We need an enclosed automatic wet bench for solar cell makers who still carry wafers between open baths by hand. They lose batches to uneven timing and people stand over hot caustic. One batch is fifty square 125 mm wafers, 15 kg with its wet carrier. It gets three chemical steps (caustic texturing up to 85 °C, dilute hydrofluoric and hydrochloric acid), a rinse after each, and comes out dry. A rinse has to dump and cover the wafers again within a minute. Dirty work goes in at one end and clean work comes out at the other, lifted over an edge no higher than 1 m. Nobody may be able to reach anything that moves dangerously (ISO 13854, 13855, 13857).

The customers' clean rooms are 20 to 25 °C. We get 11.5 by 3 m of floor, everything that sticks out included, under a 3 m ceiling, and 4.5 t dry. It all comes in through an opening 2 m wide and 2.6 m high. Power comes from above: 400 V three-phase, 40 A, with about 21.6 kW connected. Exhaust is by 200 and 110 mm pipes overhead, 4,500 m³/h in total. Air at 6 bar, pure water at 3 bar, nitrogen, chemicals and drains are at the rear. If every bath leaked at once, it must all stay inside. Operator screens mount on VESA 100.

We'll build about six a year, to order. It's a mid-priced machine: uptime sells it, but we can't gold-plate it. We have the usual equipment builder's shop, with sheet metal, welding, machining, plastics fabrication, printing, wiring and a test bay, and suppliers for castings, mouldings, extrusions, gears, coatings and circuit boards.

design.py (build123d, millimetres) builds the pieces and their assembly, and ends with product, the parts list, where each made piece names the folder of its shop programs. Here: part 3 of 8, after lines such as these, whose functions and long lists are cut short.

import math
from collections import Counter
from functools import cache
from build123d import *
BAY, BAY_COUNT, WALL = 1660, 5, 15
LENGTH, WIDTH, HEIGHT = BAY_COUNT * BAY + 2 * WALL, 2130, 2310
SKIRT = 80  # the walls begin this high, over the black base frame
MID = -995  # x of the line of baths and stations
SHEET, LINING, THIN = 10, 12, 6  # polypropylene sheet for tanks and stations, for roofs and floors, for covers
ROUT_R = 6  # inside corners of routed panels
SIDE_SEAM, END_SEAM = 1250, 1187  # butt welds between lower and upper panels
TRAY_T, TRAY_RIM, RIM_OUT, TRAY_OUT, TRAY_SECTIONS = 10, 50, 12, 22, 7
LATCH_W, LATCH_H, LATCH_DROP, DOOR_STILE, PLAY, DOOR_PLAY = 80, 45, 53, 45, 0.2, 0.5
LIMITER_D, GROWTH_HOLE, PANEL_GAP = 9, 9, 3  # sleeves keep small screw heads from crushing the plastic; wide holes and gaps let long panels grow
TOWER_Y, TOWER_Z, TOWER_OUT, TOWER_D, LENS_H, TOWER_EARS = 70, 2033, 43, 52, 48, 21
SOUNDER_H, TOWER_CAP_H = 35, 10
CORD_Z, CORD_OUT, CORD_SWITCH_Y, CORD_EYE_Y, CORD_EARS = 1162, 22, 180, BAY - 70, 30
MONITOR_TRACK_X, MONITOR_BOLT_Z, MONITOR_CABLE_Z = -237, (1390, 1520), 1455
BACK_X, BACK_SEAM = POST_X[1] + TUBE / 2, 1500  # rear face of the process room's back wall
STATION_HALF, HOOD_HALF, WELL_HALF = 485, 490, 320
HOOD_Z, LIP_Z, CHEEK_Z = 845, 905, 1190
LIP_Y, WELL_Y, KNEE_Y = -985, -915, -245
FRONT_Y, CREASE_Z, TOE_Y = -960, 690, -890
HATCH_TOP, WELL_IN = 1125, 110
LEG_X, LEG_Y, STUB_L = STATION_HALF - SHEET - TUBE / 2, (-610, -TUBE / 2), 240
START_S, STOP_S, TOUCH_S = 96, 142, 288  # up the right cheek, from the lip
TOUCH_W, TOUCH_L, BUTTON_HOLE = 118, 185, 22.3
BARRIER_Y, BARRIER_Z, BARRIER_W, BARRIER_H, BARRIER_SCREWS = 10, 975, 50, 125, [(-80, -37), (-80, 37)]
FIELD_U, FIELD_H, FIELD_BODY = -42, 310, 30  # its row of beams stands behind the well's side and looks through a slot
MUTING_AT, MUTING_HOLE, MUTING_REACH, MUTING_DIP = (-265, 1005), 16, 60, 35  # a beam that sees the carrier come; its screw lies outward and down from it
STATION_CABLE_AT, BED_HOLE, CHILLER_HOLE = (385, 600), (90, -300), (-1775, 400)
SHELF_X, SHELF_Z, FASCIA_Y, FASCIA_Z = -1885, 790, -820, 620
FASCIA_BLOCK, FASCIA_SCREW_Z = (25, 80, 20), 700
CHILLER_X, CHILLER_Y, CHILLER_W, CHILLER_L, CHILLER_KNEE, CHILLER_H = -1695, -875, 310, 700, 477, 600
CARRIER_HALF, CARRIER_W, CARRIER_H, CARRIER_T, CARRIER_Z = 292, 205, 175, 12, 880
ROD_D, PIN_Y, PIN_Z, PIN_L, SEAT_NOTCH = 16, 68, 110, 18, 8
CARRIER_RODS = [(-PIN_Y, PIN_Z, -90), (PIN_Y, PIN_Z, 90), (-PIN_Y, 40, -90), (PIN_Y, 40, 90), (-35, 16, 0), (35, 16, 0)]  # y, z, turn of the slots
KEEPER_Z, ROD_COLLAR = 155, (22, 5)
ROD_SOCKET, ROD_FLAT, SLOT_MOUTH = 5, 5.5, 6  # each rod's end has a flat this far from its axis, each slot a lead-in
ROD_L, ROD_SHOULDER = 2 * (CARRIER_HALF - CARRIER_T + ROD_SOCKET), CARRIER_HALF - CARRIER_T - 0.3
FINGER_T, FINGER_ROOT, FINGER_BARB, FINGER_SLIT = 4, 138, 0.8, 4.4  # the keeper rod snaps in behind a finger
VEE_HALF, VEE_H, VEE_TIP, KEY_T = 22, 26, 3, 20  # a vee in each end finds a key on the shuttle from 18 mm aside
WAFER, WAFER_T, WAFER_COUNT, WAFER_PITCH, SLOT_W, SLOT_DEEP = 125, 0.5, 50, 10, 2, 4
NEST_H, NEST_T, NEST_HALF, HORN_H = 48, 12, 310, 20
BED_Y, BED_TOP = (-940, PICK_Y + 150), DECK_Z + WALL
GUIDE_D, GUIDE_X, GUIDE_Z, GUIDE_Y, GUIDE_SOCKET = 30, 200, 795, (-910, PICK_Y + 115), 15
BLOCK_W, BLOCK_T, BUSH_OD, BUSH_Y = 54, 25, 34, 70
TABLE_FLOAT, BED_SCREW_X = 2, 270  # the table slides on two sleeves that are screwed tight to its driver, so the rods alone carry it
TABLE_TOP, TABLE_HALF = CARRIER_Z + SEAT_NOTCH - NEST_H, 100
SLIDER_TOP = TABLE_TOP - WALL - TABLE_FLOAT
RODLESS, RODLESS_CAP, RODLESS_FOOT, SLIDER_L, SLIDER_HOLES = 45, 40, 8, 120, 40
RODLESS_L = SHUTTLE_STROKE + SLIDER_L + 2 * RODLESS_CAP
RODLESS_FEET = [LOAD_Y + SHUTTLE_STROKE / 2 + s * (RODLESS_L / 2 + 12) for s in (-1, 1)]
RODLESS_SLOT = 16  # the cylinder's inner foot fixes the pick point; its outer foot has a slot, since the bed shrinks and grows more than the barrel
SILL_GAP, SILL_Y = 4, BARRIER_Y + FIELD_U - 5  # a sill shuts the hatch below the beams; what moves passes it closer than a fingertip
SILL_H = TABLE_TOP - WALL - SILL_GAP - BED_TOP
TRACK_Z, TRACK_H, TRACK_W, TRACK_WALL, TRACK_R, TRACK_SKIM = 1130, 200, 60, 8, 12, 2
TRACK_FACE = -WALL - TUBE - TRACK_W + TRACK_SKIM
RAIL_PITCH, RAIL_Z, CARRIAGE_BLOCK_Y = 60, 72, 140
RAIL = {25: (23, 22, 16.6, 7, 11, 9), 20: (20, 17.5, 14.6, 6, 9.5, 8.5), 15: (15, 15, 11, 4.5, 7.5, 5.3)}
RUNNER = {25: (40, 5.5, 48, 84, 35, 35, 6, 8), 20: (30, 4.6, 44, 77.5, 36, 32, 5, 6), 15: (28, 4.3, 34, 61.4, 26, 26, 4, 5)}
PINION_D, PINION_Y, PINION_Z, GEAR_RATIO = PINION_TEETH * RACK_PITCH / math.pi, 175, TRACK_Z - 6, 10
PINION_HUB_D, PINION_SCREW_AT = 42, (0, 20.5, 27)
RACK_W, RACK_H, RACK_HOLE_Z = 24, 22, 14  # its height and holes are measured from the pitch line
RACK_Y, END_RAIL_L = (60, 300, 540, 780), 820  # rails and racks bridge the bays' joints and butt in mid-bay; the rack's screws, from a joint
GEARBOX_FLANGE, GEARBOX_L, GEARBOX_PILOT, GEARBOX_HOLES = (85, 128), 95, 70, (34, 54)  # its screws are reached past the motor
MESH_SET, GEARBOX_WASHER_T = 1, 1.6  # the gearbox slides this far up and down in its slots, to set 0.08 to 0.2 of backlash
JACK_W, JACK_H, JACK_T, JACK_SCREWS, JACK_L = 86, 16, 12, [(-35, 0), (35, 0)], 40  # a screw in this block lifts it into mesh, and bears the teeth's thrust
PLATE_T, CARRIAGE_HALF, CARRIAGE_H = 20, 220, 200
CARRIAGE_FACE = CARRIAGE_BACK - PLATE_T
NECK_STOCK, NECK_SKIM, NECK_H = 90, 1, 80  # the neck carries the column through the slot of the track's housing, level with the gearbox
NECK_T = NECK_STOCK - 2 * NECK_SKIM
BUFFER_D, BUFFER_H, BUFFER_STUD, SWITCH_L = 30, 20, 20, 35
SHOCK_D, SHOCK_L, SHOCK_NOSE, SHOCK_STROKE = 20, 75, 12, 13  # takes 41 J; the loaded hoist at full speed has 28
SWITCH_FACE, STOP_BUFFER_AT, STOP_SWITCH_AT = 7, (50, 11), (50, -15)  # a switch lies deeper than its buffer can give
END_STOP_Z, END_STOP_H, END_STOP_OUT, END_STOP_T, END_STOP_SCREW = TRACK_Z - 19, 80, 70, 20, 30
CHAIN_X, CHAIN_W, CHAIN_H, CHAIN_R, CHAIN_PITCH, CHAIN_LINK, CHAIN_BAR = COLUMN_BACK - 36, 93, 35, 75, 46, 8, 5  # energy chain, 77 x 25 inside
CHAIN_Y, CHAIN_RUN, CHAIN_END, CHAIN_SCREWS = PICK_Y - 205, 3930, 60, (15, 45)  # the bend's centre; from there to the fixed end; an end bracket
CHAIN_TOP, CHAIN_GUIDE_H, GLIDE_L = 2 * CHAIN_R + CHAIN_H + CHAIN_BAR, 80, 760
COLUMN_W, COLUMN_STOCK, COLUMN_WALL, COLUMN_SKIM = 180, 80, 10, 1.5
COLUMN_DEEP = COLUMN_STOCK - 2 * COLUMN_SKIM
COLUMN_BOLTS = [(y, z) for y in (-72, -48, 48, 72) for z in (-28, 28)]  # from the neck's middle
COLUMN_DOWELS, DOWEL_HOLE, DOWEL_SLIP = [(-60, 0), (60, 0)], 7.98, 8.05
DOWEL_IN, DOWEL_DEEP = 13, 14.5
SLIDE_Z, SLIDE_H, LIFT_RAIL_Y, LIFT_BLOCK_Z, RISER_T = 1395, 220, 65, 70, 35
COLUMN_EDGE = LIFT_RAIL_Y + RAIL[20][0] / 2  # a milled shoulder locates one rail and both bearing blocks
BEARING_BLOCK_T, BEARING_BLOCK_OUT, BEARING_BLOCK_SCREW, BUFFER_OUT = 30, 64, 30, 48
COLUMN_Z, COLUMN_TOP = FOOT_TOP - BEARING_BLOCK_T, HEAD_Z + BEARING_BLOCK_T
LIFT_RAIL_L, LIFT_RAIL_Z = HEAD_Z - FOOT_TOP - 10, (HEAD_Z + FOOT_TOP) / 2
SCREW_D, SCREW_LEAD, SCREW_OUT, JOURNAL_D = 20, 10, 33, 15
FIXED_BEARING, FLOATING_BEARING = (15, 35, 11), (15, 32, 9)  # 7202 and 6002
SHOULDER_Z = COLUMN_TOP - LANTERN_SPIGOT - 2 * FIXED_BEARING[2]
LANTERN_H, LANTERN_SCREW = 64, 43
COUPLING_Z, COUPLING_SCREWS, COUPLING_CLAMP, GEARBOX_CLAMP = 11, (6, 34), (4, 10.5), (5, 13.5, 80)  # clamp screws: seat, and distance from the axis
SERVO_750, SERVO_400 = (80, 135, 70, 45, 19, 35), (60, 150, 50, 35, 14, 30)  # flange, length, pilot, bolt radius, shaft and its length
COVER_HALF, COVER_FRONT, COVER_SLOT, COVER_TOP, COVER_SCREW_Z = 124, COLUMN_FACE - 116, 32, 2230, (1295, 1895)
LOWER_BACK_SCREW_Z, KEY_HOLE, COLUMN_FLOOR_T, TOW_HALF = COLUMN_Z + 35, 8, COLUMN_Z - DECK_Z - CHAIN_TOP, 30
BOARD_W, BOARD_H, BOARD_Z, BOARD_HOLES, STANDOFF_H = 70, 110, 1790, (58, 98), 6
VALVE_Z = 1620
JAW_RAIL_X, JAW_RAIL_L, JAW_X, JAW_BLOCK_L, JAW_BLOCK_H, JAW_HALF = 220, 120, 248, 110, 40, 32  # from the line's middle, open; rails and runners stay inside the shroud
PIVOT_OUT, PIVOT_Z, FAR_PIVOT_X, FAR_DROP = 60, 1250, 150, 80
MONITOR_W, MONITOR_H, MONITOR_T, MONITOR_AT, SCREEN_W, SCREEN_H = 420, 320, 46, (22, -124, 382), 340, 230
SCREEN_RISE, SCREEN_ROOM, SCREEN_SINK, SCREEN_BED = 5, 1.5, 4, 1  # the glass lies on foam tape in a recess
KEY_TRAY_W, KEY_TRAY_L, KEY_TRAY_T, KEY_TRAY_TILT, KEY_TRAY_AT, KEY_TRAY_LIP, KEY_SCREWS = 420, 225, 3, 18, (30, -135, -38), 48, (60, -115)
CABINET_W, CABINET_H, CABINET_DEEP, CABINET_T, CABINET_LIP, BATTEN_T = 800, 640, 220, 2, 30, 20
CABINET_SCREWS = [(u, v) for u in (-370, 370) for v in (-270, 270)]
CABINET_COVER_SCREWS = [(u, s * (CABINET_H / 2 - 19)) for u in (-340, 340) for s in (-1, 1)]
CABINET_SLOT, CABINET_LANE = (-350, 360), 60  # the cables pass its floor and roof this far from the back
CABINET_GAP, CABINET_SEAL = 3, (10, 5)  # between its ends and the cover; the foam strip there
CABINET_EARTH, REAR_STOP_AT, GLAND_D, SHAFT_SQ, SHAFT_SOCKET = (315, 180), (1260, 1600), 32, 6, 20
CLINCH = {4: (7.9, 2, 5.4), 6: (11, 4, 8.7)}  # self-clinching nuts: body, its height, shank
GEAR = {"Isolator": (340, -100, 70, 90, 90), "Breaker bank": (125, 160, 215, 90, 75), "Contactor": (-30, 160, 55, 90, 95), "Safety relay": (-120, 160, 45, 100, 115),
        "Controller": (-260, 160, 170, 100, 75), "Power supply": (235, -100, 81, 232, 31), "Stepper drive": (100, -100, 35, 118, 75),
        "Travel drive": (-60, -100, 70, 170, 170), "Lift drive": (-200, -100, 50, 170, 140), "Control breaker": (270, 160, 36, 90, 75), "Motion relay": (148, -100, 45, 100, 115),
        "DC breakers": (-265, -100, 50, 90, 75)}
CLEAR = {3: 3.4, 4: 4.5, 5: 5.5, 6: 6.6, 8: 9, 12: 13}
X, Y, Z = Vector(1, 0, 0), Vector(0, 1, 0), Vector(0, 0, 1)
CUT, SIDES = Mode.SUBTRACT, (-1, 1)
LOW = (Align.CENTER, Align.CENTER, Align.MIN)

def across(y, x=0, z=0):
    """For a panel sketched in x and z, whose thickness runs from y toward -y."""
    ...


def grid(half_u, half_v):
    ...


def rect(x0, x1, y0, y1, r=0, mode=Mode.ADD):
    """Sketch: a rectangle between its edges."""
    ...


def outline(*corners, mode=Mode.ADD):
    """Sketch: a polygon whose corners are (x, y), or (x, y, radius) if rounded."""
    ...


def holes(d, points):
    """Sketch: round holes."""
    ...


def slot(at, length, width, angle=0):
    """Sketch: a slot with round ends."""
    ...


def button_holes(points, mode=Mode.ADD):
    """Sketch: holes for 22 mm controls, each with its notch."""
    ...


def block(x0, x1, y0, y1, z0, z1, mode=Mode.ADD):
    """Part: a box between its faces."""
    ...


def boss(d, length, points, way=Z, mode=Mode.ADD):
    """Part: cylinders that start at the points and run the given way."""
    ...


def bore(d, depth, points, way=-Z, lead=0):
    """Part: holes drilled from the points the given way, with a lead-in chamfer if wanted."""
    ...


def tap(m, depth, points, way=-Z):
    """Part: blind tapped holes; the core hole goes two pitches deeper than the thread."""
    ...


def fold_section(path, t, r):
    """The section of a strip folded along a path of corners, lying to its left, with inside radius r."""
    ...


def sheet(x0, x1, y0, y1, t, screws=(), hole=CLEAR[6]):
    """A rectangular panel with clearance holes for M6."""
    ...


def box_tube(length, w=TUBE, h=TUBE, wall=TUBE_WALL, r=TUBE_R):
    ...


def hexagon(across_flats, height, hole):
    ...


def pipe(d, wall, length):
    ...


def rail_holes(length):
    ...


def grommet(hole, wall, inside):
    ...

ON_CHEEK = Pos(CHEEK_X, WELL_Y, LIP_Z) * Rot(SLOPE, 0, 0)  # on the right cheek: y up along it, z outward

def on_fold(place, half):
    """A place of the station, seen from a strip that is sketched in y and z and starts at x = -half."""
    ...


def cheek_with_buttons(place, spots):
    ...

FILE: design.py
def make_control_cheek():
    place = on_fold(ON_CHEEK, -WELL_HALF)
    with BuildPart() as cheek:
        add(cheek_with_buttons(place, [(0, START_S), (0, STOP_S)]))
        with BuildSketch(Plane(place)):
            with Locations((0, TOUCH_S)):
                RectangleRounded(TOUCH_W - 13, TOUCH_L - 13, 3)
        extrude(amount=-SHEET, mode=CUT)
    return cheek.part


def make_lip_top():
    return sheet(-WELL_HALF, WELL_HALF, 0, WELL_Y - LIP_Y - SHEET, SHEET)


def make_lip_front():
    return sheet(-HOOD_HALF, HOOD_HALF, 0, LIP_Z - HOOD_Z, SHEET)


def make_lintel():
    return sheet(-WELL_HALF, WELL_HALF, 0, END_SEAM - HATCH_TOP, THIN)


def make_light_barrier():
    with BuildPart() as barrier:
        with BuildSketch():
            RectangleRounded(BARRIER_W, BARRIER_H, ROUT_R)
        extrude(amount=SHEET + 3)
        block(-6, 6, -50, 50, SHEET + 2, SHEET + 3, CUT)
        block(BARRIER_SCREWS[0][0] - 8, BARRIER_W / 2, -55, 55, -4, 0)
        block(FIELD_U - FIELD_BODY / 2, FIELD_U + FIELD_BODY / 2, -FIELD_H / 2 - 5, FIELD_H / 2 + 5, -FIELD_BODY, 0)
        bore(CLEAR[4], 4, [(u, v, 0) for u, v in BARRIER_SCREWS])
    return barrier.part


def make_muting_sensor():
    """Its lens sits in a hole of the well's side."""
    with BuildPart() as sensor:
        with BuildSketch():
            with Locations((MUTING_REACH / 2, 0)):
                SlotCenterToCenter(MUTING_REACH, FIELD_BODY)
        extrude(amount=-FIELD_BODY)
        boss(MUTING_HOLE - PLAY, SHEET / 2, [(0, 0, 0)])
        bore(6, 12, [(MUTING_REACH, 0, 0)])
    return sensor.part


def make_touch_panel():
    with BuildPart() as panel:
        with BuildSketch():
            RectangleRounded(TOUCH_W, TOUCH_L, 5)
        extrude(amount=4)
        with BuildSketch():
            RectangleRounded(TOUCH_W - 14, TOUCH_L - 14, 3)
        extrude(amount=-40)
        block(-TOUCH_W / 2 + 10, TOUCH_W / 2 - 10, -TOUCH_L / 2 + 14, TOUCH_L / 2 - 14, 3.5, 4, CUT)
    return panel.part


def make_panel_clamp():
    """Spring clip that grips the touch panel's case behind the cheek."""
    with BuildPart() as frame:
        with BuildSketch():
            RectangleRounded(TOUCH_W, TOUCH_L, 5)
            RectangleRounded(TOUCH_W - 14, TOUCH_L - 14, 3, mode=CUT)
        extrude(amount=-12)
    return frame.part


def button_lug():
    block(-1.5, 1.5, 10, 12, -3, 0)


def make_stop_button():
    with BuildPart() as button:
        boss(22, 50, [(0, 0, 1.5)], -Z)
        boss(28, 10, [(0, 0, 1.5)])
        boss(20, 10, [(0, 0, 11.5)])
        boss(34, 16, [(0, 0, 21.5)])
        fillet(button.edges().sort_by(Axis.Z)[-1], 7)
        button_lug()
    return button.part


def make_stop_collar():
    with BuildPart() as collar:
        with BuildSketch():
            Circle(24)
            button_holes([(0, 0)], CUT)
        extrude(amount=1.5)
    return collar.part


def make_start_button():
    with BuildPart() as button:
        boss(22, 48, [(0, 0, 0)], -Z)
        boss(29, 7, [(0, 0, 0)])
        boss(22, 3, [(0, 0, 7)])
        button_lug()
    return button.part


def make_button_nut():
    return pipe(29, 3.5, 6)


# ---------------------------------------------------------------- side shelf and the temperature control unit under it
SHELF_W = MID - STATION_HALF - SHELF_X
FASCIA_SCREWS = [(x, FASCIA_SCREW_Z) for x in (SHEET + FASCIA_BLOCK[0] / 2, SHELF_W - FASCIA_BLOCK[0] / 2)]


def make_shelf_top():
    return sheet(0, SHELF_W, FRONT_Y, 0, SHEET)


def make_shelf_side():
    toe, notch = TOE_Y + 2, -2 * RIM_OUT
    with BuildPart() as side:
        with BuildSketch():
            outline((toe, TRAY_T), (notch, TRAY_T), (notch, SKIRT, ROUT_R), (0, SKIRT), (0, SHELF_Z - SHEET), (FRONT_Y, SHELF_Z - SHEET), (FRONT_Y, CREASE_Z), (toe, TRAY_RIM + 5, 50))
            slot((-862, 598), 140, 42)
        extrude(amount=SHEET)
    return side.part


def make_shelf_fascia():
    """It unscrews, so that the unit below can be lifted over the tray's rim."""
    with BuildPart() as fascia:
        add(sheet(SHEET + DOOR_PLAY, SHELF_W - DOOR_PLAY, FASCIA_Z, SHELF_Z - SHEET - DOOR_PLAY, SHEET))
        bore(CLEAR[6], SHEET, [(x, z, SHEET) for x, z in FASCIA_SCREWS], lead=3.6)
    return fascia.part


def make_fascia_block():
    w, h, t = FASCIA_BLOCK
    return sheet(-w / 2, w / 2, -h / 2, h / 2, t, [(0, 0)], 6)


def make_cheek_block():
    w, h, _ = FASCIA_BLOCK
    return sheet(-w / 2, w / 2, -h / 2, h / 2, WALL, [(0, 0)], 6)


CHILLER_LEAN = 25
ON_CHILLER = across(0)  # its front: x to the right, y up, z outward
ON_CHILLER_BROW = Pos(0, 0, CHILLER_KNEE) * Rot(90 - CHILLER_LEAN, 0, 0)


def make_chiller():
    brow = (CHILLER_H - CHILLER_KNEE) * math.tan(math.radians(CHILLER_LEAN))
    with BuildPart() as case:
        with BuildSketch(Plane.YZ):
            outline((0, 45), (CHILLER_L, 45), (CHILLER_L, CHILLER_H), (brow, CHILLER_H), (0, CHILLER_KNEE))
        extrude(amount=CHILLER_W / 2, both=True)
        boss(50, 24, [(x - 12, CHILLER_L / 2 + y, 25) for x, y in grid(120, 290)], X)
        boss(12, CHILLER_W + 16, [(-CHILLER_W / 2 - 8, -28, CHILLER_KNEE)], X)
        boss(10, 30, [(s * 135, -28, CHILLER_KNEE - 3) for s in SIDES], Y)
        for x, z in grid(105, 190):
            block(x - 17, x + 17, -5, 0, z + 255 - 7, z + 255 + 7)
    return case.part


def make_chiller_display():
    with BuildPart() as display:
        block(-100, 30, 28, 108, 0, 3)
        with Locations((2, 68, 3)):
            with GridLocations(20, 24, 2, 3):
                Box(14, 16, 2, align=LOW)
    return display.part


def make_chiller_readout():
    return sheet(-88, -28, 60, 92, 1)


def make_chiller_switch_plate():
    return sheet(52, 128, 355, 431, 6)


def make_chiller_switch():
    with BuildPart() as knob:
        boss(60, 12, [(86, 393, 6)])
        block(79, 93, 365, 421, 18, 34)
    return knob.part


def make_chiller_grille():
    with BuildPart() as grille:
        block(-15, 125, 132, 272, 0, 8)
        for k in range(9):
            block(-5, 115, 144 + 13.5 * k, 150 + 13.5 * k, 4, 8, CUT)
    return grille.part


def make_chiller_mat():
    return sheet(-145, -40, 138, 427, 2)


# ---------------------------------------------------------------- shuttle
def make_shuttle_bed():
    with BuildPart() as bed:
        with BuildSketch():
            rect(-WELL_HALF, WELL_HALF, *BED_Y)
            holes(6, [(0, y) for y in RODLESS_FEET])
            holes(30, [BED_HOLE])
            holes(CLEAR[6], [(s * BED_SCREW_X, LEG_Y[1]) for s in SIDES])
        extrude(amount=WALL)
    return bed.part


INNER_SILL, OUTER_SILL = (RODLESS / 2 + SILL_GAP, GUIDE_X - BLOCK_W / 2 - SILL_GAP), (GUIDE_X + BLOCK_W / 2 + SILL_GAP, WELL_HALF)


def sill(start, end, tubes=()):
    return sheet((start - end) / 2, (end - start) / 2, 0, SILL_H, SHEET, tubes, 14)


def make_inner_sill():
    """From the cylinder to the lane of the bush blocks; an air tube passes it."""
    return sill(*INNER_SILL, [(0, RODLESS / 2)])


def make_outer_sill():
    """It leaves 16 beside the guide rod, for which ISO 13857 asks 120 to the hooks; they are 283 away."""
    return sill(*OUTER_SILL)


def make_guide_post():
    with BuildPart() as part:
        block(-BLOCK_W / 2, BLOCK_W / 2, BED_TOP - GUIDE_Z, BLOCK_W / 2, 0, BLOCK_T)
        bore(GUIDE_D + 0.05, GUIDE_SOCKET + 2, [(0, 0, BLOCK_T)], lead=0.8)  # the bed shrinks and grows more than the rod, so only one end is set fast
        bore(6, BLOCK_W / 2, [(0, BLOCK_W / 2, BLOCK_T - GUIDE_SOCKET / 2)], -Y)
    return part.part


def make_guide_rod():
    with BuildPart() as rod:
        Cylinder(GUIDE_D / 2, GUIDE_Y[1] - GUIDE_Y[0] + 2 * GUIDE_SOCKET, align=LOW)
        chamfer(rod.edges().filter_by(GeomType.CIRCLE), 1)
    return rod.part


def make_bush_block():
    with BuildPart() as part:
        block(-BLOCK_W / 2, BLOCK_W / 2, -BLOCK_W / 2, TABLE_TOP - WALL - GUIDE_Z, 0, BLOCK_T)
        bore(BUSH_OD, BLOCK_T, [(0, 0, BLOCK_T)], lead=0.8)
    return part.part


def make_bush():
    """Slit, with a flange and a barb: it clips into its block, and off the rod."""
    inside, r = GUIDE_D / 2 + 0.05, BUSH_OD / 2
    with BuildPart() as bush:
        with BuildSketch(Plane.XZ):
            outline((inside, -2), (r - 0.5, -2), (r + 0.5, 0), (r, 0), (r, BLOCK_T), (r + 3.5, BLOCK_T), (r + 3.5, BLOCK_T + 1.5), (inside, BLOCK_T + 1.5))
        revolve(axis=Axis.Z)
        block(0, BUSH_OD, -2, 2, -2, BLOCK_T + 1.5, CUT)
    return bush.part


def make_shuttle_table():
    return sheet(-NEST_HALF, NEST_HALF, -TABLE_HALF, TABLE_HALF, WALL, [(0, s * SLIDER_HOLES) for s in SIDES], LIMITER_D + 2 * PLAY)


def vee(drop=0):
    """Corners of the vee in the foot of a carrier's end."""
    return [(-VEE_HALF, -drop), (-VEE_TIP, VEE_H - drop, 3), (VEE_TIP, VEE_H - drop, 3), (VEE_HALF, -drop)]


def make_centring_key():
    with BuildPart() as key:
        with BuildSketch():
            outline(*vee(1.5), (VEE_HALF, TABLE_TOP - CARRIER_Z), (-VEE_HALF, TABLE_TOP - CARRIER_Z))
        extrude(amount=KEY_T)
    return key.part


def make_shuttle_cylinder():
    half, inner, w = RODLESS_L / 2, RODLESS_L / 2 - RODLESS_CAP, RODLESS / 2
    with BuildPart() as barrel:
        block(-w, w, -half, half, 0, RODLESS)
        block(-w, w, -half - 24, half + 24, 0, RODLESS_FOOT)
        bore(25, 2 * inner, [(0, -inner, w)], Y)
        block(-3, 3, -inner, inner, w, RODLESS, CUT)
        outer_screw, inner_screw = [(0, s * (half + 12)) for s in SIDES]
        with BuildSketch():
            with Locations(inner_screw):
                Circle(CLEAR[6] / 2)
            with Locations(outer_screw):
                SlotOverall(RODLESS_SLOT, CLEAR[6], rotation=90)
        extrude(amount=RODLESS_FOOT, mode=CUT)
    return barrel.part


def make_shuttle_slider():
    w, top = RODLESS / 2, SLIDER_TOP - BED_TOP
    with BuildPart() as slider:
        boss(24.9, SLIDER_L, [(0, -SLIDER_L / 2, w)], Y)
        block(-2.9, 2.9, -SLIDER_L / 2, SLIDER_L / 2, w, top)
        block(-w, w, -SLIDER_L / 2, SLIDER_L / 2, RODLESS + 0.2, top)
        bore(6, 12, [(0, s * SLIDER_HOLES, top) for s in SIDES])
    return slider.part

# ---------------------------------------------------------------- carrier
def keeper_seat():
    """Corners of the slot that the keeper rod is pushed into, from its finger's far side on."""
    r, flat, floor = 2.1, -ROD_FLAT - PLAY, KEEPER_Z - ROD_D / 2
    face = ROD_D / 2 + 0.1
    back = face + FINGER_T
    return [(back + FINGER_SLIT, CARRIER_H), (back + FINGER_SLIT, FINGER_ROOT, r), (back, FINGER_ROOT, r), (back, CARRIER_H), (face + 1.4, CARRIER_H),
            (ROD_D / 2 - FINGER_BARB, KEEPER_Z + 4), (face, KEEPER_Z + 1, r), (face, FINGER_ROOT, r), (face - FINGER_SLIT, FINGER_ROOT, r), (face - FINGER_SLIT, floor),
            (flat, floor, r), (flat, CARRIER_H - 4), (flat - 2, CARRIER_H)]


def make_carrier_end():
    half, seat = CARRIER_W / 2, NEST_T / 2 + 1.5
    notch = lambda y: [(y - seat - 3, 0), (y - seat, SEAT_NOTCH, 2.1), (y + seat, SEAT_NOTCH, 2.1), (y + seat + 3, 0)]
    with BuildPart() as end:
        with BuildSketch():
            outline((-half, 0, 5), *notch(-PIN_Y), *vee(), *notch(PIN_Y), (half, 0, 5), (half, CARRIER_H, 8), *keeper_seat(), (-half, CARRIER_H, 8))
            holes(CLEAR[6], [rod[:2] for rod in CARRIER_RODS])
            holes(9, [(0, 75)])  # lets the bath through
        extrude(amount=CARRIER_T)
        with BuildSketch(Plane.XY.offset(CARRIER_T)):  # a socket holds each rod by its flat
            with Locations(*[Location((y, z), turn) for y, z, turn in CARRIER_RODS]):
                rect(-ROD_D / 2 - 0.1, ROD_D / 2 + 0.1, -ROD_D / 2 - 0.1, ROD_FLAT + 0.1, 2.1)
        extrude(amount=-ROD_SOCKET, mode=CUT)
    return end.part


def rod_flat(end, side=1):
    block(end * ROD_SHOULDER, end * CARRIER_HALF, -ROD_D, ROD_D, side * ROD_FLAT, side * ROD_D, CUT)


def make_keeper_rod():
    """Pulled out by hand to fill the carrier; the shoulders of its flats keep it between the ends."""
    with BuildPart() as rod:
        boss(ROD_D, 2 * CARRIER_HALF, [(-CARRIER_HALF, 0, 0)], X)
        for s in SIDES:
            rod_flat(s, -s)
    return rod.part


def make_slotted_rod():
    top, floor = ROD_D / 2, ROD_D / 2 - SLOT_DEEP
    flank = [(SLOT_W / 2, floor), (SLOT_W / 2, top - (SLOT_MOUTH - SLOT_W) / 2), (SLOT_MOUTH / 2 + 1, top + 1)]
    with BuildPart() as rod:
        boss(ROD_D, ROD_L, [(-ROD_L / 2, 0, 0)], X)
        for s in SIDES:
            rod_flat(s)
            tap(6, 18, [(s * ROD_L / 2, 0, 0)], -s * X)
        with BuildSketch(Plane.XZ):
            with GridLocations(WAFER_PITCH, 1, WAFER_COUNT, 1):
                outline(*flank, *[(-x, z) for x, z in flank[::-1]])
        extrude(amount=ROD_D, both=True, mode=CUT)
    return rod.part


def make_rod_collar():
    d, length = ROD_COLLAR
    return pipe(d, (d - ROD_D) / 2, length)


def make_lifting_pin():
    with BuildPart() as pin:
        Cylinder(ROD_D / 2, PIN_L, align=LOW)
        chamfer(pin.edges().sort_by(Axis.Z)[-1], 1.5)
        bore(CLEAR[6], PIN_L, [(0, 0, PIN_L)])
    return pin.part


def make_wafers():
    with BuildPart() as lot:
        with GridLocations(WAFER_PITCH, 1, WAFER_COUNT, 1):
            Box(WAFER_T, WAFER, WAFER, align=LOW)
    return lot.part


# ================================================================ terminals, signal tower and stop cord
ON_KEY_TRAY = Pos(*KEY_TRAY_AT) * Rot(KEY_TRAY_TILT, 0, 0)  # the tray's top, from its rear fold
ON_LIP, LIP_HOLES, LIP_SCREWS = Rot(90 - KEY_TRAY_TILT, 0, 0), [(-110, 26), (110, 26)], [(-50, 36), (50, 36)]
TRAY_LIP = ON_KEY_TRAY * Pos(0, 0, -KEY_TRAY_T) * ON_LIP  # the back of its rear lip
KEY_TRAY_FOLD = [(-KEY_TRAY_L, 0), (0, 0), (KEY_TRAY_LIP * math.sin(math.radians(KEY_TRAY_TILT)), KEY_TRAY_LIP * math.cos(math.radians(KEY_TRAY_TILT)))], KEY_TRAY_T, KEY_TRAY_T


def make_monitor_track():
    """Wall track with its clamped slider; the origin lies on the wall, level with the pivot's seat."""
    with BuildPart() as track:
        block(-62, 62, -8, 0, -190, 310)
        for s in SIDES:
            block(s * 44, s * 62, -22, -8, -190, 310)
        block(-44, 44, -28, -8, -80, 20)
        boss(12, 3, [(s * 53, -22, 43) for s in SIDES], -Y)  # the slider's clamp screws
        bore(5, 3, [(s * 53, -25, 43) for s in SIDES], Y)
        block(-44, 44, -22, -8, -190, -160)  # end cap with a row of cable slots
        for k in range(-2, 3):
            block(17 * k - 5, 17 * k + 5, -22, -10, -184, -166, CUT)
        block(-20, 20, -PIVOT_OUT, -28, -50, 0)
        boss(44, 50, [(0, -PIVOT_OUT, 0)], -Z)
        bore(20, 40, [(0, -PIVOT_OUT, 0)])
        bore(CLEAR[8], 8, [(0, 0, z - PIVOT_Z) for z in MONITOR_BOLT_Z], -Y)
        bore(20, 8, [(0, 0, MONITOR_CABLE_Z - PIVOT_Z)], -Y)
    return track.part


def make_swing_arm():
    reach = FAR_PIVOT_X - MONITOR_TRACK_X
    with BuildPart() as arm:
        boss(20, 38, [(0, 0, 0)], -Z)
        boss(44, 40, [(0, 0, 0)])
        with BuildSketch(Plane.XZ):
            outline((0, 0), (0, 40), (reach - 40, 30), (reach - 40, -FAR_DROP), (reach, -FAR_DROP), (reach, -FAR_DROP - 50), (reach - 70, -FAR_DROP - 50, 15), (reach - 90, -60), (70, 0))
        extrude(amount=18, both=True)
        boss(44, 50, [(reach, 0, -FAR_DROP)], -Z)
        bore(20, 40, [(reach, 0, -FAR_DROP)])
    return arm.part


def make_terminal_arm():
    """Upright with a VESA 100 plate above and a bracket for the keyboard tray below."""
    x, y, z = MONITOR_AT
    with BuildPart() as arm:
        boss(20, 38, [(0, 0, 0)], -Z)
        boss(44, 40, [(0, 0, 0)])
        block(-18, 18, -108, 0, 0, 40)
        block(-77, 18, -108, -72, 0, 40)
        block(-77, -33, -112, -68, -70, z + 20)
        block(-50, x + 20, y + 4, -80, z - 20, z + 20)
        block(x - 60, x + 60, y, y + 4, z - 60, z + 60)
        bore(CLEAR[4], 4, [(x + u, y, z + v) for u, v in grid(50, 50)], Y)
        with BuildSketch(Plane(ON_KEY_TRAY).offset(-KEY_TRAY_T)):
            rect(-102, 80, KEY_SCREWS[1] - 20, 45)
            holes(CLEAR[5], [(s * KEY_SCREWS[0], KEY_SCREWS[1]) for s in SIDES])
        extrude(amount=-6)
        with BuildSketch(Plane(TRAY_LIP)):
            rect(-62, 62, -2, KEY_TRAY_LIP - 3)
            holes(5, LIP_SCREWS)
        extrude(amount=-10)
    return arm.part


def make_monitor():
    with BuildPart() as monitor:
        with BuildSketch():
            RectangleRounded(MONITOR_W, MONITOR_H, 6)
        extrude(amount=MONITOR_T)
        chamfer(monitor.edges().group_by(Axis.Z)[0], 5)
        with Locations((0, SCREEN_RISE, MONITOR_T - SCREEN_SINK)):
            Box(SCREEN_W + 2 * SCREEN_ROOM, SCREEN_H + 2 * SCREEN_ROOM, SCREEN_SINK, align=LOW, mode=CUT)
        boss(18, 2, [(145, -143, MONITOR_T)])
        with BuildSketch(Plane.XY.offset(MONITOR_T)):  # arched grip at its lower edge
            with Locations((0, -MONITOR_H / 2 - 135)):
                Circle(153)
            Rectangle(MONITOR_W, MONITOR_H, mode=Mode.INTERSECT)
        extrude(amount=6)
        bore(4, 10, [(u, v, 0) for u, v in grid(50, 50)], Z)  # VESA 100
    return monitor.part


def make_screen():
    return sheet(-SCREEN_W / 2, SCREEN_W / 2, -SCREEN_H / 2, SCREEN_H / 2, 2)


def make_screen_tape():
    with BuildPart() as tape:
        with BuildSketch():
            Rectangle(SCREEN_W, SCREEN_H)
            Rectangle(SCREEN_W - 16, SCREEN_H - 16, mode=CUT)
        extrude(amount=SCREEN_BED)
    return tape.part


def make_keyboard_tray():
    half = KEY_TRAY_W / 2
    with BuildPart() as tray:
        with BuildSketch():
            fold_section(*KEY_TRAY_FOLD)
        extrude(amount=KEY_TRAY_W)
        with BuildSketch(Plane(on_fold(ON_LIP, half))):  # the rear lip is arched, and has two cable holes
            for s in SIDES:
                outline((s * 80, KEY_TRAY_LIP), (s * half, KEY_TRAY_LIP - 20), (s * half, KEY_TRAY_LIP))
            with Locations(*LIP_HOLES):
                Circle(9)
            with Locations(*LIP_SCREWS):
                Circle(CLEAR[5] / 2)
        extrude(amount=KEY_TRAY_T, mode=CUT)
        bore(CLEAR[5], KEY_TRAY_T, [(KEY_SCREWS[1], 0, half + s * KEY_SCREWS[0]) for s in SIDES], Y)
    return tray.part


def make_tray_grommet():
    return grommet(18, KEY_TRAY_T, 9)


def make_keyboard():
    with BuildPart() as keyboard:
        with BuildSketch():
            RectangleRounded(380, 170, 8)
        extrude(amount=16)
        with Locations((-40, 0, 16)):
            with GridLocations(19, 24, 14, 5):
                Box(16, 19, 5, align=LOW)
        with Locations((140, -10, 12)):
            Sphere(16, arc_size1=0, align=LOW)
        bore(5, 10, [(s * KEY_SCREWS[0], 0, 0) for s in SIDES], Z)
    return keyboard.part


def make_mains_adapter():
    with BuildPart() as brick:
        Box(250, 55, 38, align=LOW)
        fillet(brick.edges().group_by(Axis.Z)[-1] + brick.edges().filter_by(Axis.Z), 8)
    return brick.part


def make_tower_bracket():
    """Elbow foot of the signal tower; the origin lies on the wall."""
    with BuildPart() as bracket:
        with BuildLine(Plane.XZ) as path:
            FilletPolyline((0, 0), (TOWER_OUT, 0), (TOWER_OUT, 50), radius=18)
        with BuildSketch(Plane.YZ):
            Circle(11)
        sweep(path=path.line)
        boss(58, 6, [(0, 0, 0)], X)
        boss(TOWER_D, 26, [(TOWER_OUT, 0, 46)])
        bore(CLEAR[4], 6, [(0, s * TOWER_EARS, 0) for s in SIDES], X)
    return bracket.part


def make_tower_lens():
    with BuildPart() as lens:
        Cylinder(TOWER_D / 2, LENS_H, align=LOW)
        chamfer(lens.edges().filter_by(GeomType.CIRCLE), 1)
    return lens.part


def make_tower_sounder():
    with BuildPart() as sounder:
        Cylinder(TOWER_D / 2, SOUNDER_H, align=LOW)
        with Locations((0, 0, SOUNDER_H / 2)):
            with PolarLocations(TOWER_D / 2, 12):
                Box(6, 3, SOUNDER_H / 2, mode=CUT)
    return sounder.part


def make_tower_cap():
    with BuildPart() as cap:
        Cylinder(TOWER_D / 2, TOWER_CAP_H, align=LOW)
        fillet(cap.edges().sort_by(Axis.Z)[-1], 5)
    return cap.part


def make_cord_switch():
    with BuildPart() as switch:
        with BuildSketch():
            RectangleRounded(84, 50, 5)
        extrude(amount=2 * CORD_OUT)
        boss(22, 24, [(-42, 0, CORD_OUT)], -X)
        bore(CLEAR[5], 2 * CORD_OUT, [(s * CORD_EARS, 0, 0) for s in SIDES], Z)
    return switch.part


def make_cord_switch_head():
    with BuildPart() as head:
        block(42, 100, -25, 25, 1, 2 * CORD_OUT)
        boss(14, 35, [(100, 0, CORD_OUT)], X)
    return head.part


def make_cord_switch_reset():
    with BuildPart() as button:
        boss(26, 16, [(76, 0, 2 * CORD_OUT)])
    return button.part


def make_cord_eye():
    with BuildPart() as eye:
        with Locations(Location((0, 0, CORD_OUT), (0, 90, 0))):
            Torus(8, 2.5)
        boss(8, CORD_OUT - 6.5, [(0, 0, 0)])
        boss(18, 4, [(0, 0, 0)])
        boss(6, 12, [(0, 0, 0)], -Z)
    return eye.part


def make_cable_entry():
    with BuildPart() as entry:
        block(-30, 30, -20, 20, 0, 4)
        boss(14, WALL, [(0, 0, 0)], -Z)
        boss(17, 2, [(0, 0, -WALL)], -Z)
        bore(6, WALL + 6, [(0, 0, 4)])
    return entry.part


# ================================================================ switch cabinet
CABINET_FOLD = [(CABINET_LIP - CABINET_H / 2, CABINET_DEEP), (-CABINET_H / 2, CABINET_DEEP), (-CABINET_H / 2, 0), (CABINET_H / 2, 0),
                (CABINET_H / 2, CABINET_DEEP), (CABINET_H / 2 - CABINET_LIP, CABINET_DEEP)], CABINET_T, CABINET_T
CABINET_COVER_HALF = CABINET_W / 2 + CABINET_GAP + CABINET_T
CABINET_COVER_FOLD = [(CABINET_COVER_HALF, 0), (CABINET_COVER_HALF, CABINET_DEEP + CABINET_T), (-CABINET_COVER_HALF, CABINET_DEEP + CABINET_T), (-CABINET_COVER_HALF, 0)], CABINET_T, CABINET_T
GEAR_SCREWS = [(u, v + s * (h / 2 + 8)) for u, v, w, h, deep in GEAR.values() for s in SIDES]


def make_cabinet_batten():
    with BuildPart() as batten:
        with BuildSketch():
            rect(-20, 20, -CABINET_H / 2, CABINET_H / 2)
            holes(6, [(0, v) for u, v in CABINET_SCREWS[:2]])
        extrude(amount=BATTEN_T)
    return batten.part


def make_cabinet():
    """Back, top and bottom; x is up in the bay, y out from the wall and z along the line."""
    half = CABINET_W / 2
    with BuildPart() as cabinet:
        with BuildSketch():
            fold_section(*CABINET_FOLD)
        extrude(amount=CABINET_W)
        bore(8, CABINET_T, [(v, 0, half + u) for u, v in CABINET_SCREWS], Y)
        bore(CLINCH[4][2], CABINET_T, [(v, 0, half + u) for u, v in GEAR_SCREWS], Y)
        bore(CLINCH[6][2], CABINET_T, [(CABINET_EARTH[1], 0, half + CABINET_EARTH[0])], Y)
        bore(CLINCH[4][2], CABINET_T, [(v, CABINET_DEEP, half + u) for u, v in CABINET_COVER_SCREWS], -Y)
        with BuildSketch(Plane.YZ.offset(-CABINET_H / 2)):
            rect(CABINET_LANE - 25, CABINET_LANE + 25, *[half + u for u in CABINET_SLOT], 10)
        extrude(amount=CABINET_T, mode=CUT)
        bore(GLAND_D + 0.3, CABINET_T, [(CABINET_H / 2, CABINET_LANE, half + GEAR["Isolator"][0])], -X)
    return cabinet.part


def make_cabinet_gland():
    with BuildPart() as gland:
        add(hexagon(36, 31, 20))
        boss(GLAND_D, 8, [(0, 0, 0)], -Z)
        bore(20, 8, [(0, 0, 0)])
    return gland.part


def make_gland_nut():
    return hexagon(36, 4, GLAND_D)


def make_slot_edging():
    """Clips into the cabinet's floor; its two soft lips close round the cables."""
    with BuildPart() as trim:
        for grow, start, height in ((0, 0, CABINET_T), (4, -2, 2), (4, CABINET_T, 2)):
            with BuildSketch(Plane.XY.offset(start)):
                rect(CABINET_SLOT[0] - grow, CABINET_SLOT[1] + grow, CABINET_LANE - 25 - grow, CABINET_LANE + 25 + grow, 10 + grow)
            extrude(amount=height)
        block(CABINET_SLOT[0] + 5, CABINET_SLOT[1] - 5, CABINET_LANE - 2.5, CABINET_LANE + 2.5, -2, CABINET_T + 2, CUT)
    return trim.part


def make_cabinet_seal():
    with BuildPart() as seal:
        with BuildSketch():
            rect(-CABINET_H / 2, CABINET_H / 2, 0, CABINET_DEEP - CABINET_T)
            rect(CABINET_SEAL[0] - CABINET_H / 2, CABINET_H / 2 - CABINET_SEAL[0], CABINET_SEAL[0], CABINET_DEEP, mode=CUT)
        extrude(amount=CABINET_SEAL[1])
    return seal.part


def make_cabinet_cover():
    with BuildPart() as cover:
        with BuildSketch():
            fold_section(*CABINET_COVER_FOLD)
        extrude(amount=CABINET_H)
        bore(CLEAR[5], CABINET_T, [(u, CABINET_DEEP, CABINET_H / 2 + v) for u, v in CABINET_COVER_SCREWS], Y)
        bore(12, CABINET_T, [(GEAR["Isolator"][0], CABINET_DEEP, CABINET_H / 2 - GEAR["Isolator"][1])], Y)
    return cover.part


def make_switchgear(name):
    """A bought device with a fixing lug above and below, and a terminal ledge at each end."""
    _, _, w, h, deep = GEAR[name]
    with BuildPart() as device:
        Box(w, h, deep, align=LOW)
        block(-12, 12, -h / 2 - 15, h / 2 + 15, 0, 3)
        bore(CLEAR[4], 3, [(0, s * (h / 2 + 8), 3) for s in SIDES])
        for s in SIDES:
            block(-w / 2 + 3, w / 2 - 3, s * (h / 2 - 14), s * h / 2, deep - 12, deep, CUT)
        if name == "Isolator":
            with Locations((0, 0, deep - SHAFT_SOCKET)):
                Box(SHAFT_SQ, SHAFT_SQ, SHAFT_SOCKET, align=LOW, mode=CUT)
    return device.part


SHAFT_START = CABINET_T + GEAR["Isolator"][4] - SHAFT_SOCKET


def make_isolator_shaft():
    with BuildPart() as shaft:
        Box(SHAFT_SQ, SHAFT_SQ, BACK_X - BATTEN_T + WIDTH - SHAFT_START, align=LOW)
    return shaft.part


def make_isolator_handle():
    with BuildPart() as handle:
        with BuildSketch():
            RectangleRounded(65, 65, 6)
        extrude(amount=8)
        boss(50, 10, [(0, 0, 8)])
        block(-6, 6, -28, 28, 18, 36)
        boss(22, 26, [(0, 0, 0)], -Z)
        button_lug()
        with Locations((0, 0, -26)):
            Box(SHAFT_SQ + PLAY, SHAFT_SQ + PLAY, 28, align=LOW, mode=CUT)
    return handle.part


# ================================================================ hoist: guides and drives
def rail_section(size, play=0):
    width, h, waist = RAIL[size][:3]
    w, n = width / 2 + play, waist / 2 + play
    half = [(w, -play), (w, 0.45 * h), (n, 0.58 * h), (n, 0.68 * h), (w, 0.8 * h), (w, h + play)]
    outline(*half, *[(-u, v) for u, v in half[::-1]])


def rail(size, length):
    _, h, _, hole, head, sink = RAIL[size]
    with BuildPart() as part:
        with BuildSketch(Plane.YZ):
            rail_section(size)
        extrude(amount=length / 2, both=True)
        with Locations(*[(x, 0, h) for x in rail_holes(length)]):
            CounterBoreHole(hole / 2, head / 2, sink)
    return part.part


def runner_holes(size):
    return grid(RUNNER[size][4] / 2, RUNNER[size][5] / 2)


def runner(size):
    top, gap, width, length, _, _, thread, deep = RUNNER[size]
    with BuildPart() as part:
        block(-length * 0.34, length * 0.34, -width / 2, width / 2, gap, top)
        block(-length / 2, length / 2, 1 - width / 2, width / 2 - 1, gap, top - 2)  # end caps with wipers
        with BuildSketch(Plane.YZ):
            rail_section(size, 0.1)
        extrude(amount=length, both=True, mode=CUT)
        bore(thread, deep, [(x, y, top) for x, y in runner_holes(size)])
    return part.part


def make_travel_rail():
    return rail(25, BAY)


def make_end_rail():
    return rail(25, END_RAIL_L)


def make_travel_block():
    return runner(25)


def make_lift_rail():
    return rail(20, LIFT_RAIL_L)


def make_lift_block():
    return runner(20)


def make_jaw_rail():
    return rail(15, JAW_RAIL_L)


def make_jaw_runner():
    return runner(15)


def rack(length, screws):
    """Drawn to its pitch line, which lies on y = 0."""
    with BuildPart() as part:
        block(-length / 2, length / 2, -RACK_H, 0, 0, RACK_W)
        with Locations(*[(y, -RACK_HOLE_Z, RACK_W) for y in screws]):
            CounterBoreHole(3.5, 5.5, 7)
    return part.part


def make_rack():
    return rack(BAY, [s * y for s in SIDES for y in RACK_Y])


def make_end_rack():
    return rack(END_RAIL_L, [y - (BAY - END_RAIL_L) / 2 for y in RACK_Y])


@cache
def energy_chain():
    """Its origin lies on the trough's floor, under the centre of the bend."""
    centre, inside = CHAIN_H / 2 + CHAIN_R, CHAIN_W / 2 - CHAIN_LINK
    with BuildPart() as links:
        for half, high, mode in ((CHAIN_W / 2, CHAIN_H / 2, Mode.ADD), (inside, CHAIN_H / 2 - CHAIN_BAR, CUT)):
            with BuildSketch(Plane.YZ):
                with Locations((0, centre)):
                    Circle(CHAIN_R + high)
                    Circle(CHAIN_R - high, mode=CUT)
                    rect(0, 2 * CHAIN_R, -2 * CHAIN_R, 2 * CHAIN_R, mode=CUT)
                    rect(0, CHAIN_RUN, -CHAIN_R - high, high - CHAIN_R)
                    rect(0, CHAIN_END, CHAIN_R - high, CHAIN_R + high)
            extrude(amount=half, both=True, mode=mode)
        with BuildSketch(Plane.YZ):  # open between the cross bars
            with Locations(*[(y, CHAIN_H / 2) for y in range(CHAIN_PITCH // 2, CHAIN_RUN - CHAIN_END - CHAIN_PITCH // 2, CHAIN_PITCH)]):
                Rectangle(CHAIN_PITCH - 16, CHAIN_H)
            with Locations((0, centre)):
                with PolarLocations(CHAIN_R, 5, 108, 180):
                    Rectangle(CHAIN_H + 6, CHAIN_PITCH - 22)
            rect(CHAIN_RUN - CHAIN_END, CHAIN_RUN, CHAIN_BAR, CHAIN_H)
        extrude(amount=inside, both=True, mode=CUT)
        block(-CHAIN_W / 2, CHAIN_W / 2, 0, CHAIN_END, CHAIN_TOP - CHAIN_BAR, CHAIN_TOP)
        bore(6, 2 * CHAIN_BAR, [(0, y, CHAIN_TOP) for y in CHAIN_SCREWS])
        bore(CLEAR[5], CHAIN_BAR, [(0, CHAIN_RUN - y, CHAIN_BAR) for y in CHAIN_SCREWS])
    return links.part


def chain_part(low, high):
    """The run that lies in the trough is drawn on the frame, the bend and the towed end on the carriage"""
    with BuildPart() as part:
        add(energy_chain())
        block(-CHAIN_W, CHAIN_W, -2 * CHAIN_R, CHAIN_RUN, low, high, Mode.INTERSECT)
    return part.part


def make_chain_run():
    return chain_part(0, CHAIN_H)


def make_chain_bend():
    return chain_part(CHAIN_H + 1, CHAIN_TOP)


def keyed_shaft(play=0):
    Circle(10 + play)
    rect(-3 - play, 3 + play, 0, 12.5 + play)


def make_pinion():
    """Drawn to its pitch circle; its bore has a DIN 6885 keyway, with a set screw over the key against the helix's thrust."""
    with BuildPart() as pinion:
        boss(PINION_D - 0.2, RACK_W - 2, [(0, 0, 0)])
        boss(PINION_HUB_D, 10, [(0, 0, RACK_W - 2)])
        with BuildSketch():
            keyed_shaft()
        extrude(amount=RACK_W + 8, mode=CUT)
        bore(5, PINION_HUB_D / 2, [(0, 0, PINION_SCREW_AT[2])], Y)
    return pinion.part


def servo_holes(servo):
    reach = servo[3] * math.sqrt(0.5)
    return grid(reach, reach)


def make_gearbox():
    """Its output flange lies on z = 0, the motor's seat at the top."""
    with BuildPart() as case:
        with BuildSketch():
            Rectangle(*GEARBOX_FLANGE)
            for spot in grid(*GEARBOX_HOLES):
                slot(spot, CLEAR[6] + 2 * MESH_SET, CLEAR[6], 90)
        extrude(amount=10)
        boss(76, GEARBOX_L, [(0, 0, 0)])
        block(-40, 40, -40, 40, GEARBOX_L - 20, GEARBOX_L)
        boss(GEARBOX_PILOT - 0.04, 6, [(0, 0, 0)], -Z)
        bore(40.1, GEARBOX_L - 4, [(0, 0, GEARBOX_L)])
        bore(25.1, 10, [(0, 0, 4)])
        bore(SERVO_750[2], 4, [(0, 0, GEARBOX_L)])
        bore(8, 40, [(40, *GEARBOX_CLAMP[1:])], -X)  # for the clamp screw and its key
        bore(5, 14, [(x, y, GEARBOX_L) for x, y in servo_holes(SERVO_750)])
    return case.part


def make_gearbox_output():
    tip = CARRIAGE_FACE - TRACK_FACE + 2
    with BuildPart() as shaft:
        boss(40, 40, [(0, 0, 4.1)])
        boss(25, 4.1 - tip - RACK_W - 8, [(0, 0, 4.1)], -Z)
        with BuildSketch(Plane.XY.offset(tip)):
            keyed_shaft()
        extrude(amount=RACK_W + 8)
    return shaft.part


def clamp_slit(m, seat, reach, z, low, high):
    """Slits a hub on its +y side, for a screw that comes from +x."""
    block(-0.5, 0.5, 0, 30, low, high, CUT)
    bore(CAP_HEAD[m] + 0.5, 30, [(seat, reach, z)], X)
    bore(CLEAR[m], seat, [(0, reach, z)], X)
    bore(m, 30, [(0, reach, z)], -X)


def make_gearbox_input():
    with BuildPart() as hub:
        boss(40, GEARBOX_L - 50, [(0, 0, 44.5)])
        bore(SERVO_750[4], 32, [(0, 0, GEARBOX_L - 5.5)], lead=0.5)
        clamp_slit(4, *GEARBOX_CLAMP, GEARBOX_L - 30, GEARBOX_L)
    return hub.part


def servo_case(servo, screw):
    """Its flange lies on z = 0; brake and encoder are inside, under the rear cap."""
    square, length, pilot, _, shaft, _ = servo
    with BuildPart() as case:
        with BuildSketch():
            RectangleRounded(square, square, 4)
            holes(CLEAR[screw], servo_holes(servo))
        extrude(amount=8)
        with BuildSketch(Plane.XY.offset(8)):
            Rectangle(square, square)
            chamfer(vertices(), square * 0.3)
        extrude(amount=length - 8)
        boss(pilot - 0.04, 3, [(0, 0, 0)], -Z)
        for z in (length - 65, length - 25):  # keyed sockets for power and encoder
            block(square / 2, square / 2 + 12, -10, 10, z, z + 20)
        bore(shaft + 0.1, length - 20, [(0, 0, -3)], Z)
        bore(square * 0.5 + 0.4, length - 60, [(0, 0, 20)], Z)
    return case.part


def servo_rotor(servo):
    square, length, _, _, shaft, out = servo
    with BuildPart() as rotor:
        boss(shaft, out + length - 23.2, [(0, 0, -out)])
        boss(square * 0.5, length - 60.4, [(0, 0, 20.2)])
        chamfer(rotor.edges().sort_by(Axis.Z)[0], 0.5)
    return rotor.part


def make_travel_motor():
    return servo_case(SERVO_750, 5)


def make_travel_rotor():
    return servo_rotor(SERVO_750)


def make_lift_motor():
    return servo_case(SERVO_400, 5)


def make_lift_rotor():
    return servo_rotor(SERVO_400)


def make_end_stop():
    """x stands out from the track, y is up and z faces the carriage."""
    with BuildPart() as stop:
        block(0, END_STOP_OUT, -END_STOP_H / 2, END_STOP_H / 2, 0, END_STOP_T)
        bore(SHOCK_D, END_STOP_T, [(*STOP_BUFFER_AT, END_STOP_T)])
        bore(12, END_STOP_T, [(*STOP_SWITCH_AT, END_STOP_T)])
        bore(CLEAR[8], END_STOP_OUT, [(END_STOP_OUT, s * END_STOP_SCREW, END_STOP_T / 2) for s in SIDES], -X)
    return stop.part


def make_buffer():
    with BuildPart() as buffer:
        Cylinder(BUFFER_D / 2, BUFFER_H, align=LOW)
        fillet(buffer.edges().sort_by(Axis.Z)[-1], 2)
        boss(8, BUFFER_STUD, [(0, 0, 0)], -Z)
    return buffer.part


def make_travel_buffer():
    """A hydraulic shock absorber, drawn run out; the nose of its threaded body lies on z = 0 and is the last stop."""
    with BuildPart() as shock:
        boss(SHOCK_D, SHOCK_L, [(0, 0, 0)], -Z)
        chamfer(shock.edges().filter_by(GeomType.CIRCLE), 1)
        boss(6, SHOCK_STROKE, [(0, 0, 0)])
        boss(14, 3, [(0, 0, SHOCK_STROKE)], -Z)
    return shock.part


def make_buffer_nut():
    return hexagon(24, 6, SHOCK_D)


def make_limit_switch():
    """Threaded M12 x 1 over its length; the sensing face lies on z = 0."""
    with BuildPart() as switch:
        boss(12, SWITCH_L, [(0, 0, 0)], -Z)
        chamfer(switch.edges().filter_by(GeomType.CIRCLE), 0.6)
    return switch.part


def carriage_block_screws():
    """Along the line and up, from the carriage's middle."""
    return [(y + u, z + v) for y, z in grid(CARRIAGE_BLOCK_Y, RAIL_Z) for u, v in runner_holes(25)]


def make_carriage_plate():
    """Seen from the baths: x runs back along the line, y up."""
    level = PINION_Z - TRACK_Z
    with BuildPart() as plate:
        with BuildSketch():
            rect(-CARRIAGE_HALF, CARRIAGE_HALF, -CARRIAGE_H / 2, CARRIAGE_H / 2, 4)
            holes(CLEAR[6], carriage_block_screws())
            holes(CLEAR[8], [(u, level + v) for u, v in COLUMN_BOLTS])
            holes(6, [(u - PINION_Y, level + v) for u, v in grid(*GEARBOX_HOLES)])
            holes(5, [(u - PINION_Y, (JACK_H - CARRIAGE_H) / 2) for u, _ in JACK_SCREWS])
            holes(GEARBOX_PILOT + 2 * MESH_SET, [(-PINION_Y, level)])
        extrude(amount=PLATE_T)
        bore(11, 7, [(u, v, PLATE_T) for u, v in carriage_block_screws()])
        bore(DOWEL_HOLE, DOWEL_DEEP, [(u, level + v, PLATE_T) for u, v in COLUMN_DOWELS])
    return plate.part


def make_jack_block():
    with BuildPart() as part:
        add(sheet(-JACK_W / 2, JACK_W / 2, -JACK_H / 2, JACK_H / 2, JACK_T, JACK_SCREWS, CLEAR[5]))
        bore(6, JACK_H, [(0, JACK_H / 2, JACK_T / 2)], -Y)
    return part.part


def make_carriage_neck():
    with BuildPart() as neck:
        add(sheet(-COLUMN_W / 2, COLUMN_W / 2, -NECK_H / 2, NECK_H / 2, NECK_T, COLUMN_BOLTS, CLEAR[8]))
        bore(DOWEL_SLIP, COLUMN_WALL, [(u, v, 0) for u, v in COLUMN_DOWELS], Z)
        bore(DOWEL_HOLE, DOWEL_DEEP, [(u, v, NECK_T) for u, v in COLUMN_DOWELS])
    return neck.part


def make_column():
    front, back, side = -COLUMN_DEEP / 2, COLUMN_DEEP / 2, COLUMN_W / 2
    with BuildPart() as column:
        add(box_tube(COLUMN_TOP - COLUMN_Z, COLUMN_STOCK, COLUMN_W, COLUMN_WALL, 2))
        block(-COLUMN_STOCK, front, -side, COLUMN_EDGE, 0, COLUMN_TOP, CUT)  # milled seats for the rails and for the carriage neck
        block(back, COLUMN_STOCK, -side, side, 0, COLUMN_TOP, CUT)
        bore(5, COLUMN_WALL, [(front, s * LIFT_RAIL_Y, LIFT_RAIL_Z - COLUMN_Z + z) for s in SIDES for z in rail_holes(LIFT_RAIL_L)], X)
        bore(8, COLUMN_WALL, [(front, s * BEARING_BLOCK_SCREW, z) for s in SIDES for z in (BEARING_BLOCK_T / 2, COLUMN_TOP - COLUMN_Z - BEARING_BLOCK_T / 2)], X)
        bore(8, COLUMN_WALL, [(back, y, PINION_Z - COLUMN_Z + z) for y, z in COLUMN_BOLTS], -X)
        bore(DOWEL_SLIP, COLUMN_WALL, [(back, y, PINION_Z - COLUMN_Z + z) for y, z in COLUMN_DOWELS], -X)
        bore(6, COLUMN_WALL, [(back, 0, z - COLUMN_Z) for z in (LOWER_BACK_SCREW_Z, *COVER_SCREW_Z)], -X)
        for s in SIDES:
            bore(6, COLUMN_WALL, [(0, s * side, z - COLUMN_Z) for z in COVER_SCREW_Z], -s * Y)
        bore(3, COLUMN_WALL, [(u, -side, BOARD_Z - COLUMN_Z + v) for u, v in grid(BOARD_HOLES[0] / 2, BOARD_HOLES[1] / 2)], Y)
        bore(3, COLUMN_WALL, [(0, -side, VALVE_Z - COLUMN_Z + s * 8) for s in SIDES], Y)
    return column.part


def bearing_block():
    """The screw's axis is z; the column's face lies toward +x."""
    front = SCREW_OUT - BEARING_BLOCK_OUT
    block(front, SCREW_OUT, -COLUMN_W / 2, COLUMN_EDGE, 0, BEARING_BLOCK_T)
    bore(CLEAR[8], BEARING_BLOCK_OUT, [(front, s * BEARING_BLOCK_SCREW, BEARING_BLOCK_T / 2) for s in SIDES], X)
    bore(8, BEARING_BLOCK_T, [(SCREW_OUT - BUFFER_OUT, LIFT_RAIL_Y, BEARING_BLOCK_T)])
    bore(12, BEARING_BLOCK_T, [(SCREW_OUT - BUFFER_OUT, -LIFT_RAIL_Y, BEARING_BLOCK_T)])
    bore(6, BEARING_BLOCK_T, [(0, s * LANTERN_SCREW, BEARING_BLOCK_T) for s in SIDES])  # for the lantern, or the cover's floor


def make_lower_bearing_block():
    with BuildPart() as part:
        bearing_block()
        bore(28, BEARING_BLOCK_T, [(0, 0, BEARING_BLOCK_T)])
        bore(FLOATING_BEARING[1], FLOATING_BEARING[2] + 0.3, [(0, 0, BEARING_BLOCK_T)], lead=0.5)  # the ring slides as the column warms and cools
    return part.part


def make_upper_bearing_block():
    with BuildPart() as part:
        bearing_block()
        bore(29, BEARING_BLOCK_T, [(0, 0, BEARING_BLOCK_T)])
        bore(FIXED_BEARING[1], COLUMN_TOP - SHOULDER_Z, [(0, 0, BEARING_BLOCK_T)], lead=0.5)
    return part.part
